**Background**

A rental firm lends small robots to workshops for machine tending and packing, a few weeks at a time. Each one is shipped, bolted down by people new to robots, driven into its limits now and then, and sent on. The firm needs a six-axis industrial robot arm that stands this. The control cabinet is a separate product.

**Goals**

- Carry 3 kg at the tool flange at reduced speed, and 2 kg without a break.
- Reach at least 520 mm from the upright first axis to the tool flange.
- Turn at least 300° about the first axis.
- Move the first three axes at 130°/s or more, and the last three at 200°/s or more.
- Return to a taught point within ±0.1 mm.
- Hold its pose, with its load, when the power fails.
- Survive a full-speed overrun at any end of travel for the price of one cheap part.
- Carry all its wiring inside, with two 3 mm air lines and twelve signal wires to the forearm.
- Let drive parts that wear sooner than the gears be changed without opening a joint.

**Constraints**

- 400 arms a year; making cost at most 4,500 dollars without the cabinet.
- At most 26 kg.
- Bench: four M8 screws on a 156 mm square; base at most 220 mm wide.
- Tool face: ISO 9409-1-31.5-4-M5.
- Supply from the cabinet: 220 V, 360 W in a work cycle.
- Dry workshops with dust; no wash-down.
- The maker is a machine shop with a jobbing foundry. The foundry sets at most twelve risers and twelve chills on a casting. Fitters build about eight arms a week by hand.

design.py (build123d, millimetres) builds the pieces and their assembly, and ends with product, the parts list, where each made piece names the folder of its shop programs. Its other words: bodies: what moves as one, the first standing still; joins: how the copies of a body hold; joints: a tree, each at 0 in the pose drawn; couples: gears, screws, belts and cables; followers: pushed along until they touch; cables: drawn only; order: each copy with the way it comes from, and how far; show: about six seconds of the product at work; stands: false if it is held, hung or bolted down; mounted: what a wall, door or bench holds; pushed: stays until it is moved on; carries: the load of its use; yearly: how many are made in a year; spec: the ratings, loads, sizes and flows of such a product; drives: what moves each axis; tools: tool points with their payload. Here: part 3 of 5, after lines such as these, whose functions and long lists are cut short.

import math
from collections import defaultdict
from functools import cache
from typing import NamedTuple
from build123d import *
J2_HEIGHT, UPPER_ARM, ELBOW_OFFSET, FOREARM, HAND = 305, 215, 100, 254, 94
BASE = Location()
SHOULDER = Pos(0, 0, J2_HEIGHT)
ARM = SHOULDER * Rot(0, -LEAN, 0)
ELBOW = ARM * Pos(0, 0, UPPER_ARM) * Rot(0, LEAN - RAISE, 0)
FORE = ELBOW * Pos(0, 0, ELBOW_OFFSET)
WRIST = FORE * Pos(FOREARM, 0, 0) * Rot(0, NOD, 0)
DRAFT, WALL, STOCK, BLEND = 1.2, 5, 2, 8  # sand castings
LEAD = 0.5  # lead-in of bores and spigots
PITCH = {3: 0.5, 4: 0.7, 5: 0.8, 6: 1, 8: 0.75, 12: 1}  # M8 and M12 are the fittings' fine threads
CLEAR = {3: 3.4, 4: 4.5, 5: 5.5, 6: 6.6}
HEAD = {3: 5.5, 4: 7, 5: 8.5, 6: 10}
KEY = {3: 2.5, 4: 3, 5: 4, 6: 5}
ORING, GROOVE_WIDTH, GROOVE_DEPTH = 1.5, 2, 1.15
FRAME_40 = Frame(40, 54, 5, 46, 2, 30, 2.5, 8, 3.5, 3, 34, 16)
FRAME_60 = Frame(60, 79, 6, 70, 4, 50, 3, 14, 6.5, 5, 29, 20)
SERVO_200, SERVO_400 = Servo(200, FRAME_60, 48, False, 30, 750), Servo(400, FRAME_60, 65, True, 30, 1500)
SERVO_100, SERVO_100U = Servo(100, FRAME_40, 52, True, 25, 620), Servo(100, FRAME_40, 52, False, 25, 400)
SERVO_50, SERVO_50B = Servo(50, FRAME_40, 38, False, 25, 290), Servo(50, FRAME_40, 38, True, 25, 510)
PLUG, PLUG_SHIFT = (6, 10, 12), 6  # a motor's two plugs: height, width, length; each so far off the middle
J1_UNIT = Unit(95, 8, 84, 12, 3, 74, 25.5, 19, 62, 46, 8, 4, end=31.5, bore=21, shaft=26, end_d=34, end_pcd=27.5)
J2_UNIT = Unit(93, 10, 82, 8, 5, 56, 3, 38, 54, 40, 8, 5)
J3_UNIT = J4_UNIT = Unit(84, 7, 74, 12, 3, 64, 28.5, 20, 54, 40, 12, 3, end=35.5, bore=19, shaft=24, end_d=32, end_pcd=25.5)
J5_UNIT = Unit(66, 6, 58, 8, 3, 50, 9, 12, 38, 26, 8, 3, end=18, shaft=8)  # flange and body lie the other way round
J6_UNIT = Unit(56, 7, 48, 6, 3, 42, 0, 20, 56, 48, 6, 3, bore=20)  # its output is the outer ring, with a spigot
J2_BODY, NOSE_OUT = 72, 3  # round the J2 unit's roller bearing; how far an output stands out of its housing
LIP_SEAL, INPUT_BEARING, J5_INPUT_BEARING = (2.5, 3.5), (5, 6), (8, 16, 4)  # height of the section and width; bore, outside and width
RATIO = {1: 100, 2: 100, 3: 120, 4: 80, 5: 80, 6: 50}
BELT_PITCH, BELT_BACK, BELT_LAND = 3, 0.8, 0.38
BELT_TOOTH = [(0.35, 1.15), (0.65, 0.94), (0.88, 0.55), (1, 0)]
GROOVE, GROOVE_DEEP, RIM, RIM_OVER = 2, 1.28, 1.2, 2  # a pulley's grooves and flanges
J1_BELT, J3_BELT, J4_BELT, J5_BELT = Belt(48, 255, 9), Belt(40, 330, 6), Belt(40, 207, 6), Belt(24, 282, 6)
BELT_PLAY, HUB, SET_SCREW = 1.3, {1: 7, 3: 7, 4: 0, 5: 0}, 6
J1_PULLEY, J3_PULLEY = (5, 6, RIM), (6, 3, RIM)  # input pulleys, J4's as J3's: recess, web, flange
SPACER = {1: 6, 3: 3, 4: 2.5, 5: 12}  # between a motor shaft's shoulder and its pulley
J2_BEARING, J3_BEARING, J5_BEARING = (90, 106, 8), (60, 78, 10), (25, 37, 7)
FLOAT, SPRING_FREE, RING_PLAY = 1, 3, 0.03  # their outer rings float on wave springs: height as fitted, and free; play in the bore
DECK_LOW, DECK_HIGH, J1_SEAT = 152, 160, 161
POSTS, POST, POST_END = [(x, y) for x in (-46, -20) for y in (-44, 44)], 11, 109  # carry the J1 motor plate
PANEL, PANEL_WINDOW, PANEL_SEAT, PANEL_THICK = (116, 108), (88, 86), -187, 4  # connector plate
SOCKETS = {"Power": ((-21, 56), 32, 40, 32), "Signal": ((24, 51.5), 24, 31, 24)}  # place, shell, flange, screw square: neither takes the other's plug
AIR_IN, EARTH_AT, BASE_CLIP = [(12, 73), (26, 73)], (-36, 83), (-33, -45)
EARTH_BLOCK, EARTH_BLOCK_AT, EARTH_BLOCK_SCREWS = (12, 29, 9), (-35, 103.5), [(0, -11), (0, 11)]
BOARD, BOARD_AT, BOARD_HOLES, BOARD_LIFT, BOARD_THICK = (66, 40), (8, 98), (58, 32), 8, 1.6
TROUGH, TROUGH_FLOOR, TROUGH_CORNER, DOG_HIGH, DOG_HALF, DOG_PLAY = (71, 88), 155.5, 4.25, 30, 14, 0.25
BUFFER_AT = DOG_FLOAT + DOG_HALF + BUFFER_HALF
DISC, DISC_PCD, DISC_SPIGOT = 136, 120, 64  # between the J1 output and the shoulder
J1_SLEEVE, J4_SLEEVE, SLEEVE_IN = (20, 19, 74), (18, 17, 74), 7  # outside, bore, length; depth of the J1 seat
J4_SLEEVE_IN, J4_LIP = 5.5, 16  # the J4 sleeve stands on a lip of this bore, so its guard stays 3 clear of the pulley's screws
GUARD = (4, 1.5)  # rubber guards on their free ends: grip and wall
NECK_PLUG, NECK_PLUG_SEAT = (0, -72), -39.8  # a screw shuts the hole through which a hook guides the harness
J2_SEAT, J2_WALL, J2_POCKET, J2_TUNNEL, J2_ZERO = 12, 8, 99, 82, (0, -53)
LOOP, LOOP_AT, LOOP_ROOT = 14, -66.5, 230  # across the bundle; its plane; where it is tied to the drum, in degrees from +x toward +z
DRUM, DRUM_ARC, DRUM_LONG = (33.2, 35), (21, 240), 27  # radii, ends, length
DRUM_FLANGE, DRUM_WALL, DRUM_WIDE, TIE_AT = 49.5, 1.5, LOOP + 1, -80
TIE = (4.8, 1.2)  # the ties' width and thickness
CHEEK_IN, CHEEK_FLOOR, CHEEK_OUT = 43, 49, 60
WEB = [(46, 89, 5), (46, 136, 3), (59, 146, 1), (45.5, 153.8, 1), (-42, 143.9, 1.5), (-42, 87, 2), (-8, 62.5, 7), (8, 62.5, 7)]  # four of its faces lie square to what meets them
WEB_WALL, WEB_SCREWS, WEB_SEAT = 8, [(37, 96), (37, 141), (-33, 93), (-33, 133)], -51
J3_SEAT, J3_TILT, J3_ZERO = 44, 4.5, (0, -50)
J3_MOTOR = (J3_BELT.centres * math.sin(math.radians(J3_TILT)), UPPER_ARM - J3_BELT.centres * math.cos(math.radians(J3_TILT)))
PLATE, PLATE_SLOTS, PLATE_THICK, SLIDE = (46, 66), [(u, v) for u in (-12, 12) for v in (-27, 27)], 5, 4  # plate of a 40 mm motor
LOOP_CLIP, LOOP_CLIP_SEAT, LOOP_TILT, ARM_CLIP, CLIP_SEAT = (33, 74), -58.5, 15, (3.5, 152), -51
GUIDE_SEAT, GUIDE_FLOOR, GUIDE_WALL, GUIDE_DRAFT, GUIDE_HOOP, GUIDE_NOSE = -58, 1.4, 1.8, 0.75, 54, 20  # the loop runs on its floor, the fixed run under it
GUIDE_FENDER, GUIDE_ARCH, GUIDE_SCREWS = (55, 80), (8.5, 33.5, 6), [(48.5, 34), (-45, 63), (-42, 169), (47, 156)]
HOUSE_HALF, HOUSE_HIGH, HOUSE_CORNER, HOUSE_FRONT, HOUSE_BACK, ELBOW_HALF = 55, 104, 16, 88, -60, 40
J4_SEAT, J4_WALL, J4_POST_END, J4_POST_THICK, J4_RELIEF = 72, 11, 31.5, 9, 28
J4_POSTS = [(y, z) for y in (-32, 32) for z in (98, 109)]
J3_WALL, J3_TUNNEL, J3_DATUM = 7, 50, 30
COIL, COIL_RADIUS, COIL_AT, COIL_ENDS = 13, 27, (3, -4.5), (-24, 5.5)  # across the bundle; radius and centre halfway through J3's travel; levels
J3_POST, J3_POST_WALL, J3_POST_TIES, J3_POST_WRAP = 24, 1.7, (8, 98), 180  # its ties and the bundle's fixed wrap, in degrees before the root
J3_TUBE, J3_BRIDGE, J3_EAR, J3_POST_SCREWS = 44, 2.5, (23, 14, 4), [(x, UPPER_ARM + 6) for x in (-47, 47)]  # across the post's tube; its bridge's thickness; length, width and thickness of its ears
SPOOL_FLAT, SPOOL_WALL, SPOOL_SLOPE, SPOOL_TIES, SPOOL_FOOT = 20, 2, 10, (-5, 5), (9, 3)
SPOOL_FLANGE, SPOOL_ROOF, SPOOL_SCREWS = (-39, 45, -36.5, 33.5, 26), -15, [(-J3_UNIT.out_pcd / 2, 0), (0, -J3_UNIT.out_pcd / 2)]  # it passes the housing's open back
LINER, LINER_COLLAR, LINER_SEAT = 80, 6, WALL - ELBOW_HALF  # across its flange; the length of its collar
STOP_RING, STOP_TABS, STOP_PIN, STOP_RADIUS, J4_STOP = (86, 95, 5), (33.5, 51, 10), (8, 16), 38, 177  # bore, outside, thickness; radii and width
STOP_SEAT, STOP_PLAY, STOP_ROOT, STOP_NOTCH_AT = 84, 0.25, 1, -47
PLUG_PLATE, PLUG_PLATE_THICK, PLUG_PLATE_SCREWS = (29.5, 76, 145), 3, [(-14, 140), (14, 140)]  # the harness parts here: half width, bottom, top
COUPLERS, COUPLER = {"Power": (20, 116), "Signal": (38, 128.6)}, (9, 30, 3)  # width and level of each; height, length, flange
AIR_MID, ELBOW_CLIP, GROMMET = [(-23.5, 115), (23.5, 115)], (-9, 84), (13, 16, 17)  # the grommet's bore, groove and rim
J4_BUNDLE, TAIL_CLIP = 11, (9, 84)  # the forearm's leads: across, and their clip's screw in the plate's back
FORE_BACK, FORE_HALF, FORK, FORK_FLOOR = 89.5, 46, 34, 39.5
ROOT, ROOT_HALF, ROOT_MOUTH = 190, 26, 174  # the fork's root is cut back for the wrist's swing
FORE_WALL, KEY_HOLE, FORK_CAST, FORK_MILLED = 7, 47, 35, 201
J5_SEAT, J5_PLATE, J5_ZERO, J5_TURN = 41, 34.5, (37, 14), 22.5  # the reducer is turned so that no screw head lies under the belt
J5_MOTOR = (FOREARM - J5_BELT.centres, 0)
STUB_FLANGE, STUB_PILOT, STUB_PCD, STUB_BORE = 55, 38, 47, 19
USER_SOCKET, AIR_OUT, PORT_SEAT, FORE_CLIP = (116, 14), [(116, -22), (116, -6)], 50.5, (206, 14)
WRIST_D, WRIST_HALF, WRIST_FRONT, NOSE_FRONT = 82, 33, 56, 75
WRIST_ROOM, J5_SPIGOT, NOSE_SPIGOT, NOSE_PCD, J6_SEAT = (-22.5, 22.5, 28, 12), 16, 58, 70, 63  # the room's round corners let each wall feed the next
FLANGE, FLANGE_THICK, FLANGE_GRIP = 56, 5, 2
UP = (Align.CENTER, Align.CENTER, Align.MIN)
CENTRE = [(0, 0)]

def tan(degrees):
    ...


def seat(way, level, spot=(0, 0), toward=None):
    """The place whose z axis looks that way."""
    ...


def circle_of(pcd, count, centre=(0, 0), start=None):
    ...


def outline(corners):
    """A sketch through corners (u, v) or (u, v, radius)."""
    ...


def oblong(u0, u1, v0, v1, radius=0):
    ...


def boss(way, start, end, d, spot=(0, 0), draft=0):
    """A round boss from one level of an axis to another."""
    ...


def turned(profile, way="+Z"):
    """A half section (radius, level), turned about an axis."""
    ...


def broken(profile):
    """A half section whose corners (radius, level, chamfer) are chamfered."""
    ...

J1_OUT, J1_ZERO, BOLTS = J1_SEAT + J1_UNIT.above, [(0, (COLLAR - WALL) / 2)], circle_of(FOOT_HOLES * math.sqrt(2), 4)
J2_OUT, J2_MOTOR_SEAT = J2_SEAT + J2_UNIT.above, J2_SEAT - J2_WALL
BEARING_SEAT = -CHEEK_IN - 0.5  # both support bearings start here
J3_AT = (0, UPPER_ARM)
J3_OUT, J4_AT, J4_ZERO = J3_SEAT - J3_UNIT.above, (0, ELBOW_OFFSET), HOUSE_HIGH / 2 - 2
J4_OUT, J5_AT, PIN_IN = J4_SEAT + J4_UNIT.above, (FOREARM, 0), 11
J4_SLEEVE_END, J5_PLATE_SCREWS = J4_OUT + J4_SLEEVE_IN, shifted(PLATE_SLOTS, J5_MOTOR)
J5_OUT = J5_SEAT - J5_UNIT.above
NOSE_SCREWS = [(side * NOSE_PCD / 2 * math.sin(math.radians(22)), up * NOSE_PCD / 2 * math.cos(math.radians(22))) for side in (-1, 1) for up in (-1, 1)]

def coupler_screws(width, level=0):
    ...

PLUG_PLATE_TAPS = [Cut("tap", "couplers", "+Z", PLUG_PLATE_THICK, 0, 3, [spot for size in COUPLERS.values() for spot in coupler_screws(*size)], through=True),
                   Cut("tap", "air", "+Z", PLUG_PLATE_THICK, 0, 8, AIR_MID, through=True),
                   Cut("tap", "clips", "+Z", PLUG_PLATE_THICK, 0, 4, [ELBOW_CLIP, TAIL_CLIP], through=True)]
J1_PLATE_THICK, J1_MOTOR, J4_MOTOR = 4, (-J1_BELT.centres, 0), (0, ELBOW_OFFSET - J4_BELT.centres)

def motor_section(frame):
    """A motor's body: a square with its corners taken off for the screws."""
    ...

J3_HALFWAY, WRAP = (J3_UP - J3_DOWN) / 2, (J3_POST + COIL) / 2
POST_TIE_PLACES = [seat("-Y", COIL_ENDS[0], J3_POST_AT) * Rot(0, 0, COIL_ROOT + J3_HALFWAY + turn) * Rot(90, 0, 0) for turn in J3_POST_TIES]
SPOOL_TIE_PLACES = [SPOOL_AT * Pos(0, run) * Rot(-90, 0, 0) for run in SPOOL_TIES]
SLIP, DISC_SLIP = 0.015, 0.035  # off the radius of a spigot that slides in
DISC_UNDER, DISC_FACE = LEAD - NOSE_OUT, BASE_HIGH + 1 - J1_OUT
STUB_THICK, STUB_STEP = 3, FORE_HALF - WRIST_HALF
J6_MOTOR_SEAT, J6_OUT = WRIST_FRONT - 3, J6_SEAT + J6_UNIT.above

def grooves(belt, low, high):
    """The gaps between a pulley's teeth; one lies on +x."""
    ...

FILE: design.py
# ================================================================ bought pieces
SLOT_WASHER = (9, 0.8)  # diameter and thickness
STANDOFF, CLIP_POST = (3, 5.5, BOARD_LIFT, 4, 6), (4, 6, 55, 12, 8)  # thread, across flats, length, stud, tapped depth


def ring(bore, outside, low, high):
    return turned([(bore / 2, low), (outside / 2, low), (outside / 2, high), (bore / 2, high)])


def drilled(shape, d, spots, low, high):
    with BuildPart() as part:
        add(shape)
        add([boss("+Z", low, high, d, spot) for spot in spots], mode=Mode.SUBTRACT)
    return part.part


def threads(d, spots, start, end, male=False):
    return [{"male": male, "d": d, "pitch": PITCH[d], "from": [*spot, start], "to": [*spot, end]} for spot in spots]


def make_screw(d, length, button=False):
    """ISO 4762, or ISO 7380 with a button head."""
    high, across, key = (0.55 * d, 1.9 * d, KEY.get(d - 1, 2)) if button else (d, HEAD[d], KEY[d])
    head = [(across / 2, 0.15 * high), (0.45 * across, 0.45 * high), (0.25 * across, high)] if button else [(across / 2, 0.9 * high), (0.45 * across, high)]
    with BuildPart() as screw:
        add(turned([(0, -length), (0.38 * d, -length), (d / 2, 0.12 * d - length), (d / 2, 0), (across / 2, 0), *head, (0, high)]))
        with BuildSketch(Plane.XY.offset(high)):
            RegularPolygon(key / 2, 6, major_radius=False)
        extrude(amount=-0.55 * high, mode=Mode.SUBTRACT)
    return screw.part


def make_slot_screw(length):
    """M4, with a captive washer that bears on z = 0."""
    with BuildPart() as screw:
        add(Pos(0, 0, SLOT_WASHER[1]) * make_screw(4, length))
        Cylinder(SLOT_WASHER[0] / 2, SLOT_WASHER[1], align=UP)
    return screw.part


def make_standoff(d, across, long, stud, tapped):
    with BuildPart() as post:
        with BuildSketch():
            RegularPolygon(across / 2, 6, major_radius=False)
        extrude(amount=long)
        add(boss("+Z", -stud, 0, d))
        add(boss("+Z", long - tapped, long, d), mode=Mode.SUBTRACT)
    return post.part


def make_set_screw():
    with BuildPart() as screw:
        Cylinder(1.5, SET_SCREW, align=(Align.CENTER, Align.CENTER, Align.MAX))
        with BuildSketch():
            RegularPolygon(0.75, 6, major_radius=False)
        extrude(amount=-2, mode=Mode.SUBTRACT)
    return screw.part


def make_dowel():
    """A grooved pin, drawn round over its three ridges as they are pressed back in the hole"""
    r, long = STOP_PIN[0] / 2 + 0.03, STOP_PIN[1]
    return turned(broken([(0, 0), (r, 0, 0.5), (r, long, 0.5), (0, long)]))


def make_oring(bore):
    with BuildPart() as part:
        Torus((bore + ORING) / 2, ORING / 2)
    return part.part


def make_bearing_ring(size, outer):
    """One ring of a ball bearing. The balls go with the outer ring, as a band that runs in the inner ring's groove."""
    bore, outside, wide = size
    middle, ball = (bore + outside) / 4, (outside - bore) / 4
    land, mid = middle - 0.35 * ball, wide / 2
    if outer:
        return turned(broken([(middle + 0.35 * ball, 0), (outside / 2, 0, 0.3), (outside / 2, wide, 0.3), (middle + 0.35 * ball, wide), (land + 0.1, wide - 0.6), (land + 0.1, mid + 0.35 * ball),
                              (middle - ball / 2, mid), (land + 0.1, mid - 0.35 * ball), (land + 0.1, 0.6)]))
    return turned(broken([(bore / 2, 0, 0.3), (land, 0), (land, mid - 0.35 * ball), (middle - ball / 2 - 0.1, mid), (land, mid + 0.35 * ball), (land, wide), (bore / 2, wide, 0.3)]))


# Servo motor: its face lies on z = 0 and the shaft points up. Plugs and the shaft's flat look toward +x.
def motor_slice(frame, low, high, room):
    with BuildPart() as part:
        with BuildSketch(Plane.XY.offset(low)):
            add(motor_section(frame))
        extrude(amount=high - low)
        add(boss("+Z", low + 4, high - 4, room), mode=Mode.SUBTRACT)
        add(boss("+Z", low, high, frame.shaft + 2.4), mode=Mode.SUBTRACT)
    return part.part


def plug_at(servo, encoder):
    """Middle of the power or the encoder plug."""
    return Vector(servo.frame.square / 2 + PLUG[0] / 2, PLUG_SHIFT * (-1 if encoder else 1), (2 - servo.length if encoder else -servo.stator) + PLUG[2] / 2)


def plug(servo, encoder):
    with BuildPart() as block:
        with Locations(plug_at(servo, encoder) - Vector(2, 0, 0)):
            Box(PLUG[0] + 4, *PLUG[1:])
        chamfer(block.faces().sort_by(Axis.X)[-1].edges().filter_by(Axis.Z), 1)
    return block.part


def motor_screws(frame):
    return circle_of(frame.pcd, frame.screws, start=45)


def make_stator(servo):
    frame = servo.frame
    with BuildPart() as case:
        with BuildSketch():
            Rectangle(frame.square, frame.square)
            Circle(frame.corners / 2, mode=Mode.INTERSECT)
            with Locations(*motor_screws(frame)):
                Circle(CLEAR[4] / 2, mode=Mode.SUBTRACT)
        extrude(amount=-frame.flange)
        add(turned(broken([(0, 0), (frame.pilot / 2 - SLIP, 0), (frame.pilot / 2 - SLIP, frame.boss, 0.3), (0, frame.boss)])))
        add(motor_slice(frame, -servo.stator, -frame.flange, 0.5 * frame.square + 1))
        add(plug(servo, False))
        Hole(frame.shaft / 2 + 1.2)
        add([Pos(0, 0, level) * ring(1, frame.square / 2 - 1, 0, 4) for level in (-4, -servo.stator)], mode=Mode.SUBTRACT)
    return case.part


def make_unit_bearing(bore, outside, wide):
    """A sealed ball bearing inside a motor or a reducer."""
    r0, r1 = bore / 2 + SLIP, outside / 2
    face = [(r0, 0), (0.7 * r0 + 0.3 * r1, 0), (0.7 * r0 + 0.3 * r1, 0.4), (0.3 * r0 + 0.7 * r1, 0.4), (0.3 * r0 + 0.7 * r1, 0), (r1, 0)]
    return turned(face + [(r, wide - z) for r, z in face[::-1]])


def make_motor_bearing(servo):
    return make_unit_bearing(servo.frame.shaft + 2, servo.frame.square / 2 - 1, 4)


def make_brake(servo):
    return motor_slice(servo.frame, -servo.stator - servo.frame.brake, -servo.stator, 0.7 * servo.frame.square + 1)


def make_encoder(servo):
    r, low, high = servo.frame.square / 2 - 1, -servo.length, servo.frame.encoder - servo.length
    with BuildPart() as cap:
        add(turned([(0, low), (r, low, 2), (r, high), (r - 4, high), (r - 4, low + 4), (0, low + 4)]))
        add(plug(servo, True))
    return cap.part


def flat_shaft(frame, low, high, ends=(0, 1)):
    """ends: which of the two has a lead-in."""
    r, leads = frame.shaft / 2, [(LEAD,) * end for end in ends]
    with BuildPart() as shaft:
        add(turned(broken([(0, low), (r, low, *leads[0]), (r, high, *leads[1]), (0, high)])))
        split(bisect_by=Plane.YZ.offset(frame.flat), keep=Keep.BOTTOM)
    return shaft.part


def d_bore(frame, low, high):
    """The bore for that shaft, with a lead-in at both ends."""
    r, mouth = frame.shaft / 2 + 0.01, frame.shaft / 2 + 0.3
    with BuildPart() as bore:
        add(boss("+Z", low, high, 2 * r))
        split(bisect_by=Plane.YZ.offset(frame.flat + 0.01), keep=Keep.BOTTOM)
        add(turned([(0, low), (mouth, low), (mouth - 1, low + 1), (mouth - 1, high - 1), (mouth, high), (0, high)]))
    return bore.part


def make_rotor(servo):
    """Shaft, magnets, the brake's disc and the encoder's disc."""
    frame = servo.frame
    with BuildPart() as rotor:
        add(boss("+Z", 7 - servo.length, frame.boss + 1, frame.shaft + 2))
        add(flat_shaft(frame, frame.boss + 1, servo.shaft))
        add(boss("+Z", 5 - servo.stator, -frame.flange - 5, 0.5 * frame.square))
        add(boss("+Z", 7 - servo.length, 8 - servo.length, 0.6 * frame.square))
        if servo.braked:
            add(boss("+Z", -servo.stator - 9, -servo.stator - 5, 0.7 * frame.square))
        add(boss("+Z", servo.shaft - 10, servo.shaft, frame.end_thread), mode=Mode.SUBTRACT)
    return rotor.part


# Every reducer's output runs on crossed rollers between two V races: radius, level, and half the diagonal of a roller.
RACES = {J1_UNIT: (31.2, 7.5, 2.8), J2_UNIT: (27.2, 26.5, 3.5), J3_UNIT: (27.2, 8, 2.8), J5_UNIT: (19.2, 3.4, 1.6), J6_UNIT: (21.15, 10.6, 2.1)}


def make_rollers(unit, play=0):
    r, z, half = RACES[unit]
    return turned([(r - half - play, z), (r, z - half - play), (r + half + play, z), (r, z + half + play)])


def make_lip_seal(unit, proud=NOSE_OUT, tight=0):
    """proud: how far the output stands out of it; tight: its interference at lip and rim."""
    r, (high, wide), top = unit.out / 2, LIP_SEAL, unit.above - proud
    return turned([(r - tight, top - wide + 0.5), (r + 0.8, top - wide + 0.5), (r + 1, top - 1), (r + high - 0.8, top - 1), (r + high - 0.8, top - wide), (r + high + tight, top - wide), (r + high + tight, top), (r + 0.5, top)])


def make_input_bearing(unit):
    return make_unit_bearing(unit.shaft, unit.shaft + 2 * INPUT_BEARING[0], INPUT_BEARING[1])


def input_bearing_levels(unit):
    return (J5_CAP, J5_CUP[1]) if unit is J5_UNIT else (1 - unit.below, 1 - INPUT_BEARING[1])


def raced(shape, unit, sealed=False):
    with BuildPart() as part:
        add(shape)
        add(make_rollers(unit, 0.03), mode=Mode.SUBTRACT)
        if sealed:
            add(ring(unit.out, unit.out + 2 * LIP_SEAL[0], unit.above - NOSE_OUT - LIP_SEAL[1], unit.above), mode=Mode.SUBTRACT)
    return part.part


# Hollow units of J1, J3 and J4: housing, output on its crossed rollers, and input shaft on two ball bearings.
def flange_holes(unit):
    return circle_of(unit.pcd, unit.screws)


def output_holes(unit):
    return circle_of(unit.out_pcd, unit.out_screws)


def make_hollow_housing(unit):
    body, inside, top = unit.body / 2 - SLIP, unit.shaft / 2 + 0.4, unit.above - NOSE_OUT
    case = turned(broken([(inside, -unit.below), (body, -unit.below, 0.8), (body, 0), (unit.od / 2, 0), (unit.od / 2, unit.flange), (body, unit.flange), (body, top, 0.8), (unit.out / 2 + 0.4, top), (unit.out / 2 + 0.4, 2), (inside, 2)]))
    seats = [ring(1, unit.shaft + 2 * INPUT_BEARING[0], level, level + INPUT_BEARING[1]) for level in input_bearing_levels(unit)]
    return drilled(raced(case.cut(*seats), unit, sealed=True), CLEAR[unit.screw], flange_holes(unit), 0, unit.flange)


def make_hollow_output(unit):
    disc = turned(broken([(unit.shaft / 2 + 0.4, 2.3), (unit.out / 2 - SLIP, 2.3), (unit.out / 2 - SLIP, unit.above, LEAD), (unit.shaft / 2 + 0.4, unit.above)]))
    return drilled(raced(disc, unit), unit.out_screw, output_holes(unit), unit.above - 7, unit.above)


def make_hollow_input(unit):
    step = -unit.below - 0.4
    shaft = turned(broken([(unit.bore / 2, -unit.end), (unit.end_d / 2 - SLIP, -unit.end, 0.3), (unit.end_d / 2 - SLIP, step), (unit.shaft / 2, step), (unit.shaft / 2, unit.above - 1), (unit.bore / 2, unit.above - 1)]))
    return drilled(shaft, 3, circle_of(unit.end_pcd, 6), -unit.end, 5.5 - unit.end)


# Cup units of J2 and J6: circular spline, flexspline with the output, and a wave generator for the motor's shaft.
J2_CUP, J6_CUP, J6_HOLE = (51, 21), (35.6, 14.5), 13  # diameter and depth of the flexspline; the way to the cam's screw
J2_CAM, J6_CAM, CAM_PROUD = (7, 15), (12.5, 18), 0.4  # from the motor's face; how far the hub stands beyond the shaft
J2_WASHER, J6_WASHER = (5.5, 18, 2), (3.7, 11, 0.8)


def make_j2_housing():
    unit, (cup, deep) = J2_UNIT, J2_CUP
    pilot, top = unit.body / 2 - SLIP, unit.above - NOSE_OUT
    case = turned(broken([(cup / 2 + 0.3, -unit.below), (pilot, -unit.below, LEAD), (pilot, 0), (unit.od / 2, 0), (unit.od / 2, unit.flange), (J2_BODY / 2, unit.flange), (J2_BODY / 2, top, 0.8), (unit.out / 2 + 0.4, top),
                          (unit.out / 2 + 0.4, unit.flange), (cup / 2 + 0.3, unit.flange)]))
    return drilled(raced(case, unit, sealed=True), CLEAR[unit.screw], flange_holes(unit), 0, unit.flange)


def make_j2_flexspline():
    unit, (cup, deep) = J2_UNIT, J2_CUP
    part = turned(broken([(cup / 2 - 0.6, -2), (cup / 2, -2), (cup / 2, deep + 1), (unit.out / 2 - SLIP, deep + 1), (unit.out / 2 - SLIP, unit.above, LEAD), (12, unit.above), (12, deep), (cup / 2 - 0.6, deep)]))
    return drilled(raced(part, unit), unit.out_screw, output_holes(unit), unit.above - 11.5, unit.above)


def make_j6_housing():
    unit, (cup, deep) = J6_UNIT, J6_CUP
    case = turned(broken([(16, 0), (unit.od / 2 - SLIP, 0, LEAD), (unit.od / 2 - SLIP, unit.flange), (unit.body / 2, unit.flange), (unit.body / 2, deep), (cup / 2 + 0.3, deep), (cup / 2 + 0.3, 1.5), (16, 1.5)]))
    return drilled(raced(case, unit), unit.screw, circle_of(unit.pcd, unit.screws, start=15), 0, 6.2)


def make_j6_flexspline():
    unit, (cup, deep) = J6_UNIT, J6_CUP
    inner, spigot = unit.body / 2 + 0.3, unit.bore / 2 - SLIP
    part = turned(broken([(cup / 2 - 0.5, 2), (cup / 2, 2), (cup / 2, deep + 0.4), (inner, deep + 0.4), (inner, unit.flange + 0.4), (unit.out / 2, unit.flange + 0.4), (unit.out / 2, unit.above, 0.3), (spigot, unit.above),
                          (spigot, unit.above + 2, LEAD), (J6_HOLE / 2, unit.above + 2), (J6_HOLE / 2, deep), (cup / 2 - 0.5, deep)]))
    return drilled(raced(part, unit), unit.out_screw, output_holes(unit), unit.above - 6.5, unit.above)


def make_wave_generator(servo, cup, low, high):
    """Cam with its thin ball bearing, on a hub that is clamped against the shoulder of the motor's shaft; z from the motor's face."""
    frame = servo.frame
    hub, start, end = frame.shaft / 2 + 2, frame.boss + 1, servo.shaft + CAM_PROUD
    with BuildPart() as cam:
        add(turned([(0, start), (hub, start), (hub, low), (cup / 2 - 0.8, low), (cup / 2 - 0.8, high), (hub, high), (hub, end), (0, end)]))
        add(d_bore(frame, start, end), mode=Mode.SUBTRACT)
    return cam.part


# Flat unit of J5. Its input shaft has one bearing in the back cap and one in the output, on either side of the cam.
J5_CAP, J5_CUP, J5_COLLAR = -7.7, (-3.3, 1.2), 11  # the back of the cap; rim and floor of the flexspline; across the shaft's collar


def make_j5_housing():
    unit, seat_r, inside = J5_UNIT, J5_INPUT_BEARING[1] / 2, J5_CAP + J5_INPUT_BEARING[2]
    case = turned(broken([(seat_r, J5_CAP), (seat_r + 3, J5_CAP), (seat_r + 4, -unit.flange), (unit.od / 2, -unit.flange, 0.3), (unit.od / 2, 0), (unit.body / 2 - SLIP, 0), (unit.body / 2 - SLIP, unit.below, LEAD),
                          (unit.out / 2 + 0.4, unit.below), (unit.out / 2 + 0.4, inside), (seat_r, inside)]))
    return drilled(raced(case, unit, sealed=True), CLEAR[unit.screw], flange_holes(unit), -unit.flange, 0)


def make_j5_flexspline():
    unit, (rim, floor), (_, outside, wide) = J5_UNIT, J5_CUP, J5_INPUT_BEARING
    r, pilot = unit.out / 2 - SLIP, J5_SPIGOT / 2 - SLIP
    spigot = [(pilot, unit.above), (pilot, unit.above + 3, LEAD), (0, unit.above + 3)]
    cup = turned(broken([(r - 0.6, rim), (r, rim), (r, unit.above, LEAD), *spigot, (0, floor + wide + 0.5), (outside / 2 - 1, floor + wide + 0.5), (outside / 2 - 1, floor + wide), (outside / 2 + SLIP, floor + wide),
                         (outside / 2 + SLIP, floor), (r - 0.6, floor)]))
    return drilled(raced(cup, unit), unit.out_screw, output_holes(unit), unit.above - 6.5, unit.above)


def make_j5_input():
    """The pulley stands on its collar, clear of the bearing cap."""
    (rim, floor), step = J5_CUP, J5_SEAT - J5_PLATE - pulley_seat(5)
    with BuildPart() as shaft:
        add(flat_shaft(FRAME_40, -J5_UNIT.end, step, (1, 0)))
        add(boss("+Z", step, J5_CAP - 0.1, J5_COLLAR))
        add(boss("+Z", step, floor + J5_INPUT_BEARING[2], J5_UNIT.shaft))
        add(boss("+Z", rim, floor - 0.4, J5_UNIT.out - 1.8))
    return shaft.part


def pulley_seat(j):
    """From a motor's face to its pulley."""
    return SERVO[j].frame.boss + 1 + SPACER[j]


def make_spacer(j):
    return ring(SERVO[j].frame.shaft + 0.1, SERVO[j].frame.shaft + 4, 0, SPACER[j])


def set_screw_level(belt, hub):
    return -(belt.width + BELT_PLAY) / 2 - RIM - hub / 2 if hub else 0


def make_timing_pulley(belt, frame, hub):
    """Two flanges, a bore with a flat, and a set screw; the belt's middle lies on z = 0."""
    tip, face = belt.radius - BELT_LAND, (belt.width + BELT_PLAY) / 2
    with BuildPart() as pulley:
        add(turned([(0, -face - RIM), (tip + RIM_OVER, -face - RIM), (tip + RIM_OVER, -face), (tip, -face), (tip, face), (tip + RIM_OVER, face), (tip + RIM_OVER, face + RIM), (0, face + RIM)]))
        if hub:
            add(boss("+Z", -face - RIM - hub, -face - RIM, frame.shaft + 12))
        add(d_bore(frame, -face - RIM - hub, face + RIM), mode=Mode.SUBTRACT)
        add(grooves(belt, -face, face), mode=Mode.SUBTRACT)
        add(boss("+X", 0, tip + 1, 3, (0, set_screw_level(belt, hub))), mode=Mode.SUBTRACT)
    return pulley.part


def make_plain_pulley(belt, frame):
    """As wide as its flanged mate, with a lead-in over which the belt slides on."""
    tip, half = belt.radius - BELT_LAND, (belt.width + BELT_PLAY) / 2 + RIM
    with BuildPart() as pulley:
        add(turned(broken([(0, -half), (tip, -half, LEAD), (tip, half, LEAD), (0, half)])))
        add(d_bore(frame, -half, half), mode=Mode.SUBTRACT)
        add(grooves(belt, -half, half), mode=Mode.SUBTRACT)
        add(boss("+X", 0, tip + 1, 3), mode=Mode.SUBTRACT)
    return pulley.part


def make_belt(belt):
    """Round one pulley at the origin and one on +x."""
    r, span, half = belt.radius, belt.centres, belt.length / 2

    def at(s, out):
        back, s = divmod(s, half)
        turn = max(s - span, 0) / r
        x, y = min(s, span) + (r + out) * math.sin(turn), (r + out) * math.cos(turn)
        return (span - x, -y) if back else (x, y)

    tooth = [(-u, deep) for u, deep in BELT_TOOTH[::-1]] + BELT_TOOTH
    inside = [at((k + 0.5) * BELT_PITCH + u, -BELT_LAND - deep) for k in range(round(belt.length / BELT_PITCH)) for u, deep in tooth]
    with BuildPart() as part:
        with BuildSketch():
            with Locations((span / 2, 0)):
                SlotCenterToCenter(span, 2 * (r + BELT_BACK))
            Polygon(*inside[::-1], align=None, mode=Mode.SUBTRACT)
        extrude(amount=belt.width / 2, both=True)
    return part.part


SOCKET_BACK, SOCKET_THICK, FITTING_BACK, CLIP_BAND, TAG = 14, 2.5, 13, 1, (6, 9)
TAG_THICK, LOCK_WASHER, EARTH_WAYS = 1, (4.3, 8, 0.5), [(u, 3.6 * (k - 1.5)) for k in range(4) for u in (3, -3)]
CLIPS = {"Large": 16, "Loop": LOOP, "Elbow": COIL, "Tail": J4_BUNDLE, "Small": 7}  # each clip is as wide as its bundle
FLAT_CLIP, FLAT_CLIP_FOOT = (20, 7.2), 7
UNDER_TIE = {"power out": (17, -29.9, 2.15), "power back": (32.15, -6, 2.15), "encoder": (31.75, 6, 1.75)}  # the J2 leads on their motor: x, z, radius
J4_BUSH, J5_BUSH = (J4_BUNDLE, J4_LIP, 6), (16, STUB_BORE, 24)  # bore, hole, length: one grips its bundle, the other lines the stub


def make_socket(kind):
    """Round 26-pole socket for mounting from behind; the back of its square flange lies on z = 0. Power has pins and one key, signals have sleeves and two."""
    (_, shell, flange, square), pins = SOCKETS[kind], kind == "Power"
    with BuildPart() as socket:
        with BuildSketch():
            RectangleRounded(flange, flange, 3)
            with GridLocations(square, square, 2, 2):
                Circle(CLEAR[3] / 2, mode=Mode.SUBTRACT)
        extrude(amount=SOCKET_THICK)
        add(turned([(0, -SOCKET_BACK), (shell / 2, -SOCKET_BACK), (shell / 2, 20), (shell / 2 - 1.5, 20), (shell / 2 - 1.5, 10), (0, 10)]))
        if not pins:
            add(boss("+Z", 10, 18, shell - 7))
        with Locations(*[(*spot, 11 - pins) for share, count in ((1, 15), (0.6, 8), (0.24, 3)) for spot in circle_of(share * (shell - 10), count)]):
            Cylinder(0.75 if pins else 0.5, 7, align=UP, mode=Mode.ADD if pins else Mode.SUBTRACT)
        with Locations((0, 0, 10)), PolarLocations(shell / 2 - 1.8, 1 if pins else 2, 90 if pins else 210, 240):
            Box(1.6, 2.5, 9, align=UP)
    return socket.part


def make_earth_block():
    wide, long, high = EARTH_BLOCK
    with BuildPart() as block:
        with BuildSketch():
            RectangleRounded(wide, long, 2)
            with Locations(*EARTH_BLOCK_SCREWS):
                Circle(CLEAR[3] / 2, mode=Mode.SUBTRACT)
        extrude(amount=2.5)
        Box(wide, long - 14, high, align=UP)
    return drilled(block.part, 2.6, EARTH_WAYS, high - 1, high)


def make_coupler(width):
    """Panel coupler with a row of small latched plugs in each end, one for each lead; its flange seats on z = 0."""
    high, long, flange = COUPLER
    with BuildPart() as coupler:
        with BuildSketch():
            RectangleRounded(width + 15, high + 1, 2)
            with Locations(*coupler_screws(width)):
                Circle(CLEAR[3] / 2, mode=Mode.SUBTRACT)
        extrude(amount=flange)
        with BuildSketch():
            RectangleRounded(width, high, 0.5)
        extrude(amount=long / 2, both=True)
    return coupler.part


def make_fitting(thread, across, high, bore):
    """A bulkhead union or a small socket that screws in; its hexagon seats on z = 0."""
    with BuildPart() as fitting:
        with BuildSketch():
            RegularPolygon(across / 2, 6, major_radius=False)
        extrude(amount=3.5)
        add(boss("+Z", -FITTING_BACK, high, thread))
        add(boss("+Z", 4 if thread > 8 else -FITTING_BACK, high, bore), mode=Mode.SUBTRACT)
    return fitting.part


def clip_centre(d):
    return Vector(d / 2 + 5.5, 0, d / 2 + CLIP_BAND)


def make_clip(d):
    """P-clip: the screw stands on the origin, and the cables run along y."""
    centre = clip_centre(d)
    with BuildPart() as clip:
        with BuildSketch(Plane.XZ):
            with Locations((centre.X, centre.Z)):
                Circle(d / 2 + CLIP_BAND)
            add(oblong(0, centre.X - 0.5, 0, 2 * CLIP_BAND))
            with Locations((centre.X, centre.Z)):
                Circle(d / 2, mode=Mode.SUBTRACT)
        extrude(amount=4.5, both=True)
        Cylinder(4.5, 2 * CLIP_BAND, align=UP)
        add(boss("+Z", 0, 2 * CLIP_BAND, CLEAR[4]), mode=Mode.SUBTRACT)
    return clip.part


def make_flat_clip():
    """Half saddle: the screw stands on the origin, and it presses a flat bundle onto the floor beside its boss."""
    (wide, high), band, start = FLAT_CLIP, CLIP_BAND, FLAT_CLIP_FOOT
    top, end = high + CHEEK_FLOOR + CLIP_SEAT, start + wide
    with BuildPart() as clip:
        with BuildSketch(Plane.XZ):
            add(outline([(0, 0), (start, 0, 1 + band), (start, top, 1), (end, top, 1), (end, band), (end + band, band), (end + band, top + band, 1 + band), (start - band, top + band, 1 + band), (start - band, band, 1), (0, band)]))
        extrude(amount=4.5, both=True)
        Cylinder(4.5, band, align=UP)
        Hole(CLEAR[4] / 2)
    return clip.part


def make_earth_tag():
    """Angled ring terminal: the barrel stands up beside the screw."""
    with BuildPart() as tag:
        with BuildSketch():
            Circle(4)
            add(oblong(0, TAG[0], -1.5, 1.5))
            Circle(2.15, mode=Mode.SUBTRACT)
        extrude(amount=TAG_THICK)
        add(boss("+Z", 0, TAG[1], 3.4, (TAG[0], 0)))
    return tag.part


def make_toothed_washer():
    """Drawn pressed flat."""
    bore, outside, thick = LOCK_WASHER
    with BuildPart() as washer:
        with BuildSketch():
            Circle(outside / 2)
            Circle(bore / 2, mode=Mode.SUBTRACT)
            with PolarLocations(outside / 2, 8):
                Rectangle(2, 1, mode=Mode.SUBTRACT)
        extrude(amount=thick)
    return washer.part


def make_blanking_plug():
    """Its ribs take up the scatter of the cast hole; the last lies behind the wall."""
    r = KEY_HOLE / 2
    ribs = [corner for z in (-8.5, -5, -2.5) for corner in ((r - 1, z), (r + 1.2, z + 1.6), (r - 1, z + 2))]
    return turned([(r - 4, -8.5), *ribs, (r - 1, 0), (r + 2, 0), (r + 2, 0.5), (r - 4, 2), (0, 2), (0, 0), (r - 4, 0)])


def make_grommet():
    """It guides the bundle, which turns in it."""
    bore, groove, rim = (d / 2 for d in GROMMET)
    deep = PLUG_PLATE_THICK
    return turned([(bore, -2, 1), (rim + 1, -2, 1), (rim + 1, 0), (groove, 0), (groove, deep), (rim, deep), (groove - 0.5, deep + 2.5), (bore, deep + 2.5, 1)])


def make_sleeve_guard(size):
    """Pushed over a sleeve, whose end lies on z = 0."""
    grip, wall = GUARD
    outside, bore = size[0] / 2 - 0.25, (size[1] - 0.1) / 2
    return turned([(bore, 0), (outside, 0), (outside, -grip), (outside + wall, -grip), (outside + wall, wall, 0.4), (bore, wall, 1.1)])


def make_bush(bore, hole, long):
    """Pushed into a hole, whose mouth lies on z = 0."""
    r, outside, flange = bore / 2, hole / 2 + 0.2, 2
    return turned([(r, -long, 0.8), (outside, -long, 0.6), (outside, 0), (outside + flange, 0), (outside + flange, flange, 0.4), (r, flange, 1.5)])


def strap(loop, head):
    """A cable tie round an outline, with its head on the x axis of that place."""
    band, thick = TIE
    with BuildPart() as tie:
        with BuildSketch():
            add(loop)
            offset(amount=thick)
            add(head * oblong(0, 5, -3.5, 3.5))
            add(loop, mode=Mode.SUBTRACT)
        extrude(amount=band / 2, both=True)
    return tie.part


def make_cable_tie():
    """Round the saddle's neck and the J2 motor, to which it straps that motor's leads."""
    corners = sorted(motor_section(FRAME_60).vertices(), key=lambda v: math.atan2(v.Y, v.X))
    out, back, encoder = ([(x + dx, z + dz) for turn in turns for dx, dz in circle_of(2.1 * r, 1, start=turn)]
                          for (x, z, r), turns in zip(UNDER_TIE.values(), ((-80, -48), (-15,), (5,))))
    with BuildSketch() as loop:
        with BuildLine():
            arc = CenterArc((0, 0), DRUM[1], DRUM_ARC[0], DRUM_ARC[1] - DRUM_ARC[0])
            Polyline(arc @ 1, *out, tuple(corners[3]), *back, *encoder, arc @ 0)
        make_face()
    return strap(loop.sketch, Rot(0, 0, 90) * Pos(DRUM[1], 0))


def make_loop_tie():
    """Round the bundle and, through two slots, the drum's wall; x runs out from J2's axis."""
    r, middle = LOOP / 2, DRUM[1] + LOOP / 2
    with BuildSketch() as loop:
        add(oblong(DRUM[0] - 0.1, middle, -r, r))
        with Locations((middle, 0)):
            Circle(r)
    return strap(loop.sketch, Pos(middle - 2, r) * Rot(0, 0, 90))


def make_j3_tie():
    """Round the bundle and the wall of the post or the spool, behind which its head lies; x runs out from their middle."""
    r, inside = COIL / 2, J3_POST / 2 - SPOOL_WALL
    with BuildSketch() as loop:
        add(oblong(inside, WRAP, -r, r))
        with Locations((WRAP, 0)):
            Circle(r)
    return strap(loop.sketch, Pos(inside, 0) * Rot(0, 0, 180))


def make_wave_spring(bearing):
    """The room that it fills behind the outer ring"""
    return ring(bearing[1] - min(5, bearing[1] / 10), bearing[1] - 0.5, 0, FLOAT)


def make_end_cap():
    r = J6_HOLE / 2 + 0.25
    return turned(broken([(0, -1), (r - 1.4, -1), (r - 1.4, -4), (r, -4, LEAD), (r, 0), (0, 0)]))


def make_washer(size):
    bore, outside, thick = size
    return ring(bore, outside, 0, thick)


# ================================================================ where each copy stands, what it moves with, and when it goes in
PLACES, BODIES, JOINS, JOINTS, COUPLES, DRIVEN_BY = defaultdict(list), defaultdict(list, base=[]), [], [], [], {}
SERVOS = {SERVO_200: "200 W", SERVO_400: "400 W", SERVO_100: "100 W", SERVO_100U: "100 W unbraked", SERVO_50: "50 W", SERVO_50B: "50 W braked"}
LINKS = ["base", "shoulder", "upper arm", "elbow", "forearm", "wrist", "flange"]
HAND_FRAME = WRIST * seat("+X", 0, toward=(0, 0, 1))  # z runs along J6
PANEL_FRAME = seat("+X", PANEL_SEAT - PANEL_THICK)  # z looks into the rear box
PLUG_FRAME = ELBOW * seat("+X", HOUSE_BACK - PLUG_PLATE_THICK)  # z looks into the elbow
SOCKET_SEAT = PANEL_THICK + SOCKET_THICK
BOARD_FRAME = PANEL_FRAME * Pos(*BOARD_AT, PANEL_THICK + BOARD_LIFT)
MOTOR_FACE = {  # on the belt axes x looks toward the reducer
    1: seat("+Z", POST_END - J1_PLATE_THICK, J1_MOTOR),
    2: SHOULDER * seat("+Y", J2_MOTOR_SEAT),
    3: ARM * seat("+Y", CHEEK_OUT, J3_MOTOR, (-J3_MOTOR[0], 0, UPPER_ARM - J3_MOTOR[1])),
    4: ELBOW * seat("+X", J4_POST_END - PLATE_THICK, J4_MOTOR, (0, 0, 1)),
    5: FORE * seat("+Y", J5_PLATE, J5_MOTOR),
    6: HAND_FRAME * Pos(0, 0, J6_MOTOR_SEAT)}
STATOR = {**MOTOR_FACE, 1: MOTOR_FACE[1] * Rot(0, 0, 180)}
SERVO = {1: SERVO_200, 2: SERVO_400, 3: SERVO_100, 4: SERVO_100U, 5: SERVO_50B, 6: SERVO_50}
HOUSING = {1: Pos(0, 0, J1_SEAT), 2: SHOULDER * seat("+Y", J2_SEAT), 3: ARM * seat("-Y", J3_SEAT, J3_AT),
           4: ELBOW * seat("+X", J4_SEAT, J4_AT), 5: FORE * seat("-Y", J5_SEAT, J5_AT) * Rot(0, 0, J5_TURN), 6: HAND_FRAME * Pos(0, 0, J6_SEAT)}
OUTPUT = {**HOUSING, 2: ARM * seat("+Y", J2_SEAT), 3: ELBOW * seat("-Y", J3_SEAT), 5: WRIST * seat("-Y", J5_SEAT)}
UNIT = {1: J1_UNIT, 2: J2_UNIT, 3: J3_UNIT, 4: J4_UNIT, 5: J5_UNIT, 6: J6_UNIT}
HOLLOW = {1: J1_PULLEY, 3: J3_PULLEY, 4: J3_PULLEY}
BELT = {1: J1_BELT, 3: J3_BELT, 4: J4_BELT, 5: J5_BELT}
PULLEY, J5_DRIVEN = {1: "Pulley 48 teeth", 3: "Pulley 40 teeth", 4: "Hubless pulley 40 teeth", 5: "Pulley 24 teeth"}, "Plain pulley 24 teeth"

CLIP_AT = {"Large": seat("-Z", POST_END - J1_PLATE_THICK, BASE_CLIP, (0, -1, 0)),
           "Loop": ARM * seat("-Y", LOOP_CLIP_SEAT, LOOP_CLIP) * Rot(0, 0, LOOP_TILT),
           "Arm": ARM * seat("-Y", CLIP_SEAT, ARM_CLIP),
           "Elbow": PLUG_FRAME * seat("+Z", PLUG_PLATE_THICK, ELBOW_CLIP, (-1, 0, 0)),
           "Tail": PLUG_FRAME * seat("-Z", 0, TAIL_CLIP, (3, -4, 0)),
           "Small": FORE * seat("-Y", -FORE_HALF, FORE_CLIP, (0, 0, -1))}
POST_AT = STATOR[6] * seat("-Z", -FRAME_40.flange, motor_screws(FRAME_40)[1], (1, 1, 0))  # x looks toward J6's axis
WRIST_CLIP_AT = POST_AT * Pos(0, 0, CLIP_POST[2])


def listed(vector):
    return [round(v, 5) + 0 for v in vector]


def axis_of(place):
    return Plane(place).z_dir


def stand(name, body, *places):
    """Notes the places of more copies of a piece, and gives their names."""
    names = [f"{name}-{len(PLACES[name]) + k + 1}" for k in range(len(places))]
    PLACES[name] += places
    BODIES[body] += names
    return names


def put(copies, place, travel):
    """A step: they come along the z axis of that place, from below if the travel is negative."""
    return {"put": copies, "from": listed(axis_of(place) * math.copysign(1, travel)), "travel": abs(travel)}


def into_elbow(copies, *moves):
    """A step: they go in through the housing's open back. The moves lead out again, in the elbow's frame."""
    return {"put": copies, "path": [listed(Plane(ELBOW).from_local_coords(move) - ELBOW.position) for move in moves]}


def fit(name, body, place, travel, join=None):
    copies = stand(name, body, place)
    JOINS.extend([copies + list(join)] if join else [])
    return put(copies, place, travel)


def first(name, body, place):
    return {"put": stand(name, body, place)}


def bench(name, steps, place, travel):
    """Built aside, then put in as one."""
    return [{"group": name, "steps": steps}, put([f"@{name}"], place, travel)]


def screws(size, body, frame, way, level, spots, travel=60, kind="Screw"):
    places = [frame * seat(way, level, spot) for spot in spots]
    return put(stand(f"{kind} {size}", body, *places), places[0], travel)


def clip(name, body, size="M4x8", place=None, foot=2 * CLIP_BAND):
    place = place or CLIP_AT[name]
    return [fit(f"{name} clip", body, place, 40), screws(size, body, place, "+Z", foot, CENTRE)]


def spins(name, j, place):
    JOINTS.append({"name": name, "type": "hinge", "on": LINKS[j - 1], "moves": name, "at": listed(place.position), "axis": listed(axis_of(MOTOR_FACE[j]))})


def mesh_turn(j, driven):
    """How far a pulley stands turned for its grooves to take the belt's teeth."""
    belt = BELT[j]
    run = belt.centres if driven else 2 * belt.centres + math.pi * belt.radius
    return Rot(0, 0, ((90 if driven else -90) - math.degrees((BELT_PITCH / 2 - run) / belt.radius)) % (360 / belt.teeth))


def input_place(j):
    if j not in BELT:
        return MOTOR_FACE[j]
    return Plane(HOUSING[j].position, x_dir=Plane(MOTOR_FACE[j] * mesh_turn(j, True)).x_dir, z_dir=axis_of(HOUSING[j])).location


def motor(j, size, travel, count=4):
    """The servo of an axis, from behind, and its screws."""
    servo, link = SERVO[j], LINKS[j - 1]
    tag, shaft = SERVOS[servo], MOTOR_FACE[j] * (mesh_turn(j, False) if j in BELT else Pos())
    parts = stand(f"Stator {tag}", link, STATOR[j]) + stand(f"Rotor {tag}", f"J{j} motor", shaft) + stand(f"Encoder {tag}", link, STATOR[j])
    parts += stand(f"Brake {tag}", link, STATOR[j]) if servo.braked else []
    parts += stand(f"Motor bearing {tag}", link, *[STATOR[j] * Pos(0, 0, level) for level in (-4, -servo.stator)])
    DRIVEN_BY[j] = parts[:2]
    spins(f"J{j} motor", j, shaft)
    return [put(parts, shaft, -travel), screws(size, link, STATOR[j], "-Z", -servo.frame.flange, motor_screws(servo.frame)[:count], travel + servo.length)]


def reducer(j, travel):
    """The parts of a reducer, which goes in whole. The cam turns against the output."""
    shaft = f"J{j} input" if j in BELT else f"J{j} motor"
    parts = stand(f"J{j} circular spline", LINKS[j - 1], HOUSING[j]) + stand(f"J{j} flexspline", LINKS[j], OUTPUT[j]) + stand(f"J{j} wave generator", shaft, input_place(j))
    COUPLES.append({"follows": shaft, "drive": f"J{j}", "ratio": -RATIO[j], "between": parts[:0:-1], "unit": True})
    parts += stand(f"J{j} crossed rollers", LINKS[j - 1], HOUSING[j])
    if j <= 5:
        parts += stand(f"J{j} lip seal", LINKS[j - 1], HOUSING[j])
    if j in BELT:
        parts += stand(f"J{j} input bearing", LINKS[j - 1], *[HOUSING[j] * Pos(0, 0, level) for level in input_bearing_levels(UNIT[j])])
        spins(shaft, j, HOUSING[j])
    return put(parts, HOUSING[j], travel)


def cam_screw(j, washer, size):
    end = SERVO[j].shaft + CAM_PROUD
    return [fit(f"J{j} cam washer", f"J{j} motor", MOTOR_FACE[j] * Pos(0, 0, end), 40), screws(size, f"J{j} motor", MOTOR_FACE[j], "+Z", end + washer[2], CENTRE)]


def belt_place(j):
    """The middle of the belt, on the motor's axis."""
    return MOTOR_FACE[j] * Pos(0, 0, pulley_seat(j) + HUB[j] + RIM + (BELT[j].width + BELT_PLAY) / 2)


def small_pulley(j, driven=False):
    """A bought pulley, pushed up to the shaft's shoulder or a spacer, and its set screw."""
    body, place = f"J{j} {'input' if driven else 'motor'}", belt_place(j) * Pos(BELT[j].centres * driven, 0, 0) * mesh_turn(j, driven)
    level = set_screw_level(BELT[j], HUB[j])
    spacer = [fit(f"J{j} spacer", body, MOTOR_FACE[j] * Pos(0, 0, pulley_seat(j) - SPACER[j]), 40)] if not driven else []
    return [*spacer, fit(J5_DRIVEN if driven else PULLEY[j], body, place, 40), fit("Set screw", body, place * seat("+X", SERVO[j].frame.flat + SET_SCREW, (0, level)), 30)]


def made_pulley(j, screw, travel):
    unit, size, place = UNIT[j], HOLLOW[j], input_place(j) * Pos(0, 0, -UNIT[j].end)
    return [fit(f"J{j} pulley", f"J{j} input", place, -travel), screws(screw, f"J{j} input", place, "-Z", -size[1], circle_of(unit.end_pcd, 6), travel)]


def belt_on(j):
    """On the bench the loose belt is hung on the motor's pulley alone. It goes in with the drive, and slides onto the driven pulley, which has no flange on that side."""
    return {"put": stand(f"J{j} belt", LINKS[j - 1], belt_place(j)), "in_place": "threaded"}


def bearing(j, inner, outer, place, travel):
    return put(stand(f"J{j} bearing inner ring", inner, place) + stand(f"J{j} bearing outer ring", outer, place), place, travel)


def oring(seal, body, place):
    """Into a groove in the face z = 0 of that place."""
    return fit(f"{seal} O-ring", body, place * Pos(0, 0, -GROOVE_DEPTH / 2), 60)


def web_pad(corner, along, run):
    """The place of a stop pad on a drafted face of the web, `run` from a corner toward the next."""
    start, way = Vector(corner[0], 0, corner[1]), Vector(along[0] - corner[0], 0, along[1] - corner[1]).normalized()
    out = way.cross(Vector(0, 1, 0))
    out *= math.copysign(1, out.dot(start - Vector(0, 0, J3_MOTOR[1])))
    return ARM * Plane(start + way * run - out * CHEEK_IN * tan(DRAFT), x_dir=way, z_dir=out - Vector(0, tan(DRAFT), 0)).location


def cover(name, link, casting, place, gasket_name, gasket_place, frame, way, level, spots, size="M3x10"):
    out = frame * seat(way, level)
    seal = stand(gasket_name, link, gasket_place)
    JOINS.append([*seal, casting, "glue"])  # self-adhesive foam
    return [put(seal, out, 80), put(stand(name, link, place), out, 100), screws(size, link, frame, way, level, spots, 80, "Cover screw")]


PAD_PLACES = [web_pad(WEB[7], WEB[0], 30), web_pad(WEB[6], WEB[5], 26), web_pad(WEB[2], WEB[3], 7.8), web_pad(WEB[4], WEB[3], 9.5)]
ROOT_WAY = Vector(ROOT_MOUTH - ROOT, 0, HOUSE_HIGH / 2 - ROOT_HALF).normalized()  # up the sloping root of the forearm's fork
FORK_PAD = Plane(Vector(ROOT, 0, ROOT_HALF) + ROOT_WAY * 14, x_dir=ROOT_WAY, z_dir=ROOT_WAY.cross(Vector(0, -1, 0))).location
PORTS = [FORE * seat("+Z", PORT_SEAT, spot) for spot in (USER_SOCKET, *AIR_OUT)]
ORDER = [
    # J1 and the shoulder
    first("Base", "base", BASE),
    reducer(1, 80),
    screws("M3x16", "base", HOUSING[1], "+Z", J1_UNIT.flange, flange_holes(J1_UNIT)),
    *[fit("Buffer", "base", Pos(0, 0, DECK_HIGH) * Rot(0, 0, side * BUFFER_AT), 40, ("Base-1", "glue")) for side in (-1, 1)],
    fit("Stop dog", "J1 dog", Pos(0, 0, TROUGH_FLOOR), 40),
    *bench("disc", [  # each sleeve is held square in a jig while its retaining compound cures
        first("Output disc", "shoulder", Pos(0, 0, J1_OUT)),
        fit("J1 sleeve", "shoulder", Pos(0, 0, J1_OUT + SLEEVE_IN - J1_SLEEVE[2]), -20, ("Output disc-1", "glue"))], BASE, 90),
    screws("M4x14", "shoulder", BASE, "+Z", J1_OUT + DISC_FACE + 3, output_holes(J1_UNIT)),
    fit("Shoulder", "shoulder", SHOULDER, 40),
    screws("M6x20", "shoulder", BASE, "-Z", J1_OUT + DISC_UNDER, circle_of(DISC_PCD, 6), 210),
    *made_pulley(1, "M3x10", 150),
    fit("J1 sleeve guard", "shoulder", seat("-Z", J1_OUT + SLEEVE_IN - J1_SLEEVE[2]), 130, ("J1 sleeve-1", "press")),
    {"group": "J1 drive", "steps": [
        first("J1 motor plate", "base", MOTOR_FACE[1]), *motor(1, "M4x10", 50), *small_pulley(1), belt_on(1), *clip("Large", "base", "M4x6")]},
    {"put": ["@J1 drive"], "path": [[0, 0, -19], [10, 0, 0], [0, 0, -7], [15, 0, 0], [0, 0, -130]]},
    screws("M4x12", "base", BASE, "-Z", POST_END - J1_PLATE_THICK, POSTS, 130, kind="Slot screw"),

    screws("M4x6", "shoulder", SHOULDER, "-Y", NECK_PLUG_SEAT, [NECK_PLUG], kind="Button screw"),
    oring("J2 motor", "shoulder", SHOULDER * seat("-Y", J2_MOTOR_SEAT)),
    *motor(2, "M4x12", 110),
    oring("J2", "shoulder", HOUSING[2]),
    reducer(2, 60),
    screws("M5x18", "shoulder", HOUSING[2], "+Z", J2_UNIT.flange, flange_holes(J2_UNIT)),
    *cam_screw(2, J2_WASHER, "M5x10"),
    bearing(2, "shoulder", "upper arm", SHOULDER * seat("-Y", BEARING_SEAT), 90),
    *bench("upper arm", [
        first("Upper arm", "upper arm", ARM),
        oring("J2 output", "upper arm", ARM * seat("-Y", J2_OUT)),
        reducer(3, 130),
        screws("M3x12", "upper arm", HOUSING[3], "+Z", J3_UNIT.flange, flange_holes(J3_UNIT), 110),
        *[fit("Stop pad", "upper arm", place, 30, ("Upper arm-1", "glue")) for place in PAD_PLACES]], HOUSING[2], 160),
    screws("M5x20", "upper arm", ARM, "+Y", CHEEK_OUT, output_holes(J2_UNIT)),

    # J3
    put(stand("Elbow housing", "elbow", ELBOW), HOUSING[3], 130),
    screws("M3x12", "elbow", ELBOW, "-Y", J3_OUT - J3_WALL, output_holes(J3_UNIT), 100),
    bearing(3, "elbow", "upper arm", ELBOW * seat("-Y", BEARING_SEAT), 40),
    *bench("support cheek", [
        first("Support cheek", "upper arm", ARM),
        fit("J2 wave spring", "upper arm", ARM * seat("+Y", BEARING_SEAT - J2_BEARING[2] - FLOAT), 20),
        fit("J3 wave spring", "upper arm", ARM * seat("+Y", BEARING_SEAT - J3_BEARING[2] - FLOAT, J3_AT), 20)], HOUSING[3], 90),
    screws("M5x20", "upper arm", ARM, "-Y", WEB_SEAT, WEB_SCREWS),
    *made_pulley(3, "M3x8", 40),
    # The J3 leads are passed through the web and plugged in before the motor goes in; so are those of J4.
    *bench("J3 drive", [first("Motor plate", "upper arm", MOTOR_FACE[3]), *motor(3, "M4x10", 40), *small_pulley(3), belt_on(3)], MOTOR_FACE[3], 140),
    screws("M4x12", "upper arm", MOTOR_FACE[3], "+Z", PLATE_THICK, PLATE_SLOTS, kind="Slot screw"),
    # The harness is threaded through post, journal and liner, and tied to the spool behind the elbow. The spool is turned twice to coil it; the ties sit on marks of the braid.
    into_elbow(stand("J3 cable liner", "elbow", ELBOW * seat("+Y", LINER_SEAT)), (0, 37, 0), (0, 0, 104), (-130, 0, 0)),
    {"group": "spool", "steps": [
        first("J3 cable spool", "elbow", ELBOW),
        {"put": stand("J3 tie", "elbow", *[ELBOW * place for place in SPOOL_TIE_PLACES]), "in_place": "tied"}]},
    into_elbow(["@spool"], (0, -4, 0), (0, 0, 100), (-150, 0, 0)),
    screws("M3x10", "elbow", ELBOW, "-Y", COIL_ENDS[1] + COIL / 2, SPOOL_SCREWS, 100),
    put(stand("J3 cable post", "upper arm", ARM), HOUSING[3], 70),
    screws("M3x10", "upper arm", ARM, "-Y", -CHEEK_OUT - J3_EAR[2], J3_POST_SCREWS),
    {"put": stand("J3 tie", "upper arm", *[ARM * place for place in POST_TIE_PLACES]), "in_place": "tied"},

    # J4
    {"group": "J4 drive", "steps": [first("J4 motor plate", "elbow", MOTOR_FACE[4] * Rot(0, 0, -90)), *motor(4, "M4x10", 40), *small_pulley(4), belt_on(4)]},
    into_elbow(["@J4 drive"], (-3, 0, 0), (0, 0, 27), (-130, 0, 0)),  # in service it is tipped out behind the sleeve
    screws("M4x12", "elbow", ELBOW, "-X", J4_POST_END - PLATE_THICK, J4_POSTS, 110, kind="Slot screw"),
    *bench("J4 reducer", [{"put": reducer(4, 0)["put"]}, *made_pulley(4, "M3x8", 30)], HOUSING[4], 80),  # its pulley enters the slack belt, which is held open through the hatch
    screws("M3x12", "elbow", HOUSING[4], "+Z", J4_UNIT.flange, flange_holes(J4_UNIT)),
    fit("Stop ring", "J4 ring", ELBOW * seat("+X", STOP_SEAT, J4_AT), 30),
    *bench("forearm", [
        first("Forearm", "forearm", FORE),
        fit("Dowel", "forearm", FORE * seat("-X", FORE_BACK + PIN_IN, (STOP_RADIUS, 0)), 30, ("Forearm-1", "press")),
        fit("J4 sleeve", "forearm", FORE * seat("-X", J4_SLEEVE_END), 20, ("Forearm-1", "glue")),
        *[fit("Stop pad", "forearm", side * FORK_PAD, 30, ("Forearm-1", "glue")) for side in (FORE, FORE * Rot(180, 0, 0))]], HOUSING[4], 90),
    screws("M3x12", "forearm", FORE, "+X", J4_OUT + FORE_WALL, output_holes(J4_UNIT), 230),
    fit("J4 cable bush", "forearm", FORE * seat("+X", J4_OUT + FORE_WALL), 220, ("Forearm-1", "press")),
    fit("J4 sleeve guard", "forearm", FORE * seat("-X", J4_SLEEVE_END - J4_SLEEVE[2]), 100, ("J4 sleeve-1", "press")),
    fit("Blanking plug", "forearm", FORE * seat("+X", ROOT), 130, ("Forearm-1", "press")),

    # J5
    put(stand("Wrist body", "wrist", WRIST), HOUSING[4], 110),
    reducer(5, -50),
    screws("M3x12", "forearm", HOUSING[5], "-Z", -J5_UNIT.flange, flange_holes(J5_UNIT)),
    screws("M3x10", "wrist", WRIST, "-Y", J5_OUT - 4.5, output_holes(J5_UNIT), 100),
    fit("J5 wave spring", "wrist", WRIST * seat("-Y", J5_BEARING[2] + FLOAT - WRIST_HALF), 40),
    bearing(5, "forearm", "wrist", WRIST * seat("+Y", -WRIST_HALF), -40),
    fit("Wrist stub", "forearm", FORE * seat("+Y", -FORE_HALF, J5_AT), -40),
    screws("M3x8", "forearm", FORE, "-Y", -FORE_HALF - STUB_THICK, circle_of(STUB_PCD, 4, J5_AT)),
    fit("J5 cable bush", "forearm", FORE * seat("-Y", -FORE_HALF - STUB_THICK, J5_AT), 40, ("Wrist stub-1", "press")),
    *small_pulley(5, driven=True),
    *bench("J5 drive", [first("Motor plate", "forearm", MOTOR_FACE[5]), *motor(5, "M4x10", 40), *small_pulley(5), belt_on(5)], MOTOR_FACE[5], 130),
    screws("M4x12", "forearm", MOTOR_FACE[5], "+Z", PLATE_THICK, PLATE_SLOTS, kind="Slot screw"),

    # J6. Its leads are passed through the stub, plugged in and clipped with the hand 80 mm out; their slack is then coiled in the forearm.
    *bench("hand", [
        first("Wrist nose", "wrist", HAND_FRAME),
        oring("J6", "wrist", HOUSING[6]),
        reducer(6, 40),
        screws("M3x12", "wrist", HAND_FRAME, "-Z", J6_MOTOR_SEAT + 3.5, circle_of(J6_UNIT.pcd, J6_UNIT.screws, start=15)),
        fit("J6 lip seal", "wrist", HOUSING[6], 30, ("Wrist nose-1", "press")),
        oring("J6 motor", "wrist", HAND_FRAME * seat("-Z", J6_MOTOR_SEAT)),
        *motor(6, "M4x12", 40, count=1),
        fit("Clip post", "wrist", POST_AT * Rot(0, 0, 30), 70),  # it is the motor's second screw
        *clip("Small", "wrist", place=WRIST_CLIP_AT),
        *cam_screw(6, J6_WASHER, "M3x10"),
        fit("End cap", "flange", HAND_FRAME * Pos(0, 0, J6_OUT + 2), 20, ("J6 flexspline-1", "press")),
        fit("Tool flange", "flange", HAND_FRAME * Pos(0, 0, J6_OUT), 20),
        screws("M3x8", "flange", HAND_FRAME, "+Z", J6_OUT + FLANGE_GRIP, output_holes(J6_UNIT), kind="Bright screw")], HAND_FRAME, 90),
    screws("M3x20", "wrist", WRIST, "+X", NOSE_FRONT - 5, NOSE_SCREWS),

    # The harness is tied and clipped; plates and covers
    fit("Cable saddle", "shoulder", SHOULDER * seat("-Y", LOOP_AT), 70),
    {"put": stand("Cable tie", "shoulder", SHOULDER * seat("-Y", TIE_AT)), "in_place": "tied"},
    {"put": stand("Loop tie", "shoulder", SHOULDER * seat("-Y", LOOP_AT) * Rot(0, 0, LOOP_ROOT) * Rot(90, 0, 0)), "in_place": "tied"},
    *clip("Loop", "upper arm"),  # tie and clip sit on two marks of the braid
    *clip("Arm", "upper arm", foot=CLIP_BAND),
    put(stand("Cable guide", "upper arm", ARM), HOUSING[3], 70),  # the loop is lifted through its gap
    screws("M3x8", "upper arm", ARM, "-Y", GUIDE_SEAT - GUIDE_FLOOR, GUIDE_SCREWS),
    *bench("plug plate", [
        first("Plug plate", "elbow", PLUG_FRAME),
        *[fit(f"{kind} coupler", "elbow", PLUG_FRAME * seat("-Z", 0, (0, level)), 30) for kind, (_, level) in COUPLERS.items()],
        screws("M3x6", "elbow", PLUG_FRAME, "-Z", -COUPLER[2], PLUG_PLATE_TAPS[0].spots),
        *[fit("Air union", "elbow", PLUG_FRAME * seat("-Z", 0, spot), 30) for spot in AIR_MID],
        *clip("Elbow", "elbow", "M4x6"),
        *clip("Tail", "elbow", "M4x6"),
        fit("Grommet", "elbow", PLUG_FRAME * Pos(*J4_AT), -20, ("Plug plate-1", "snap"))], PLUG_FRAME, -40),
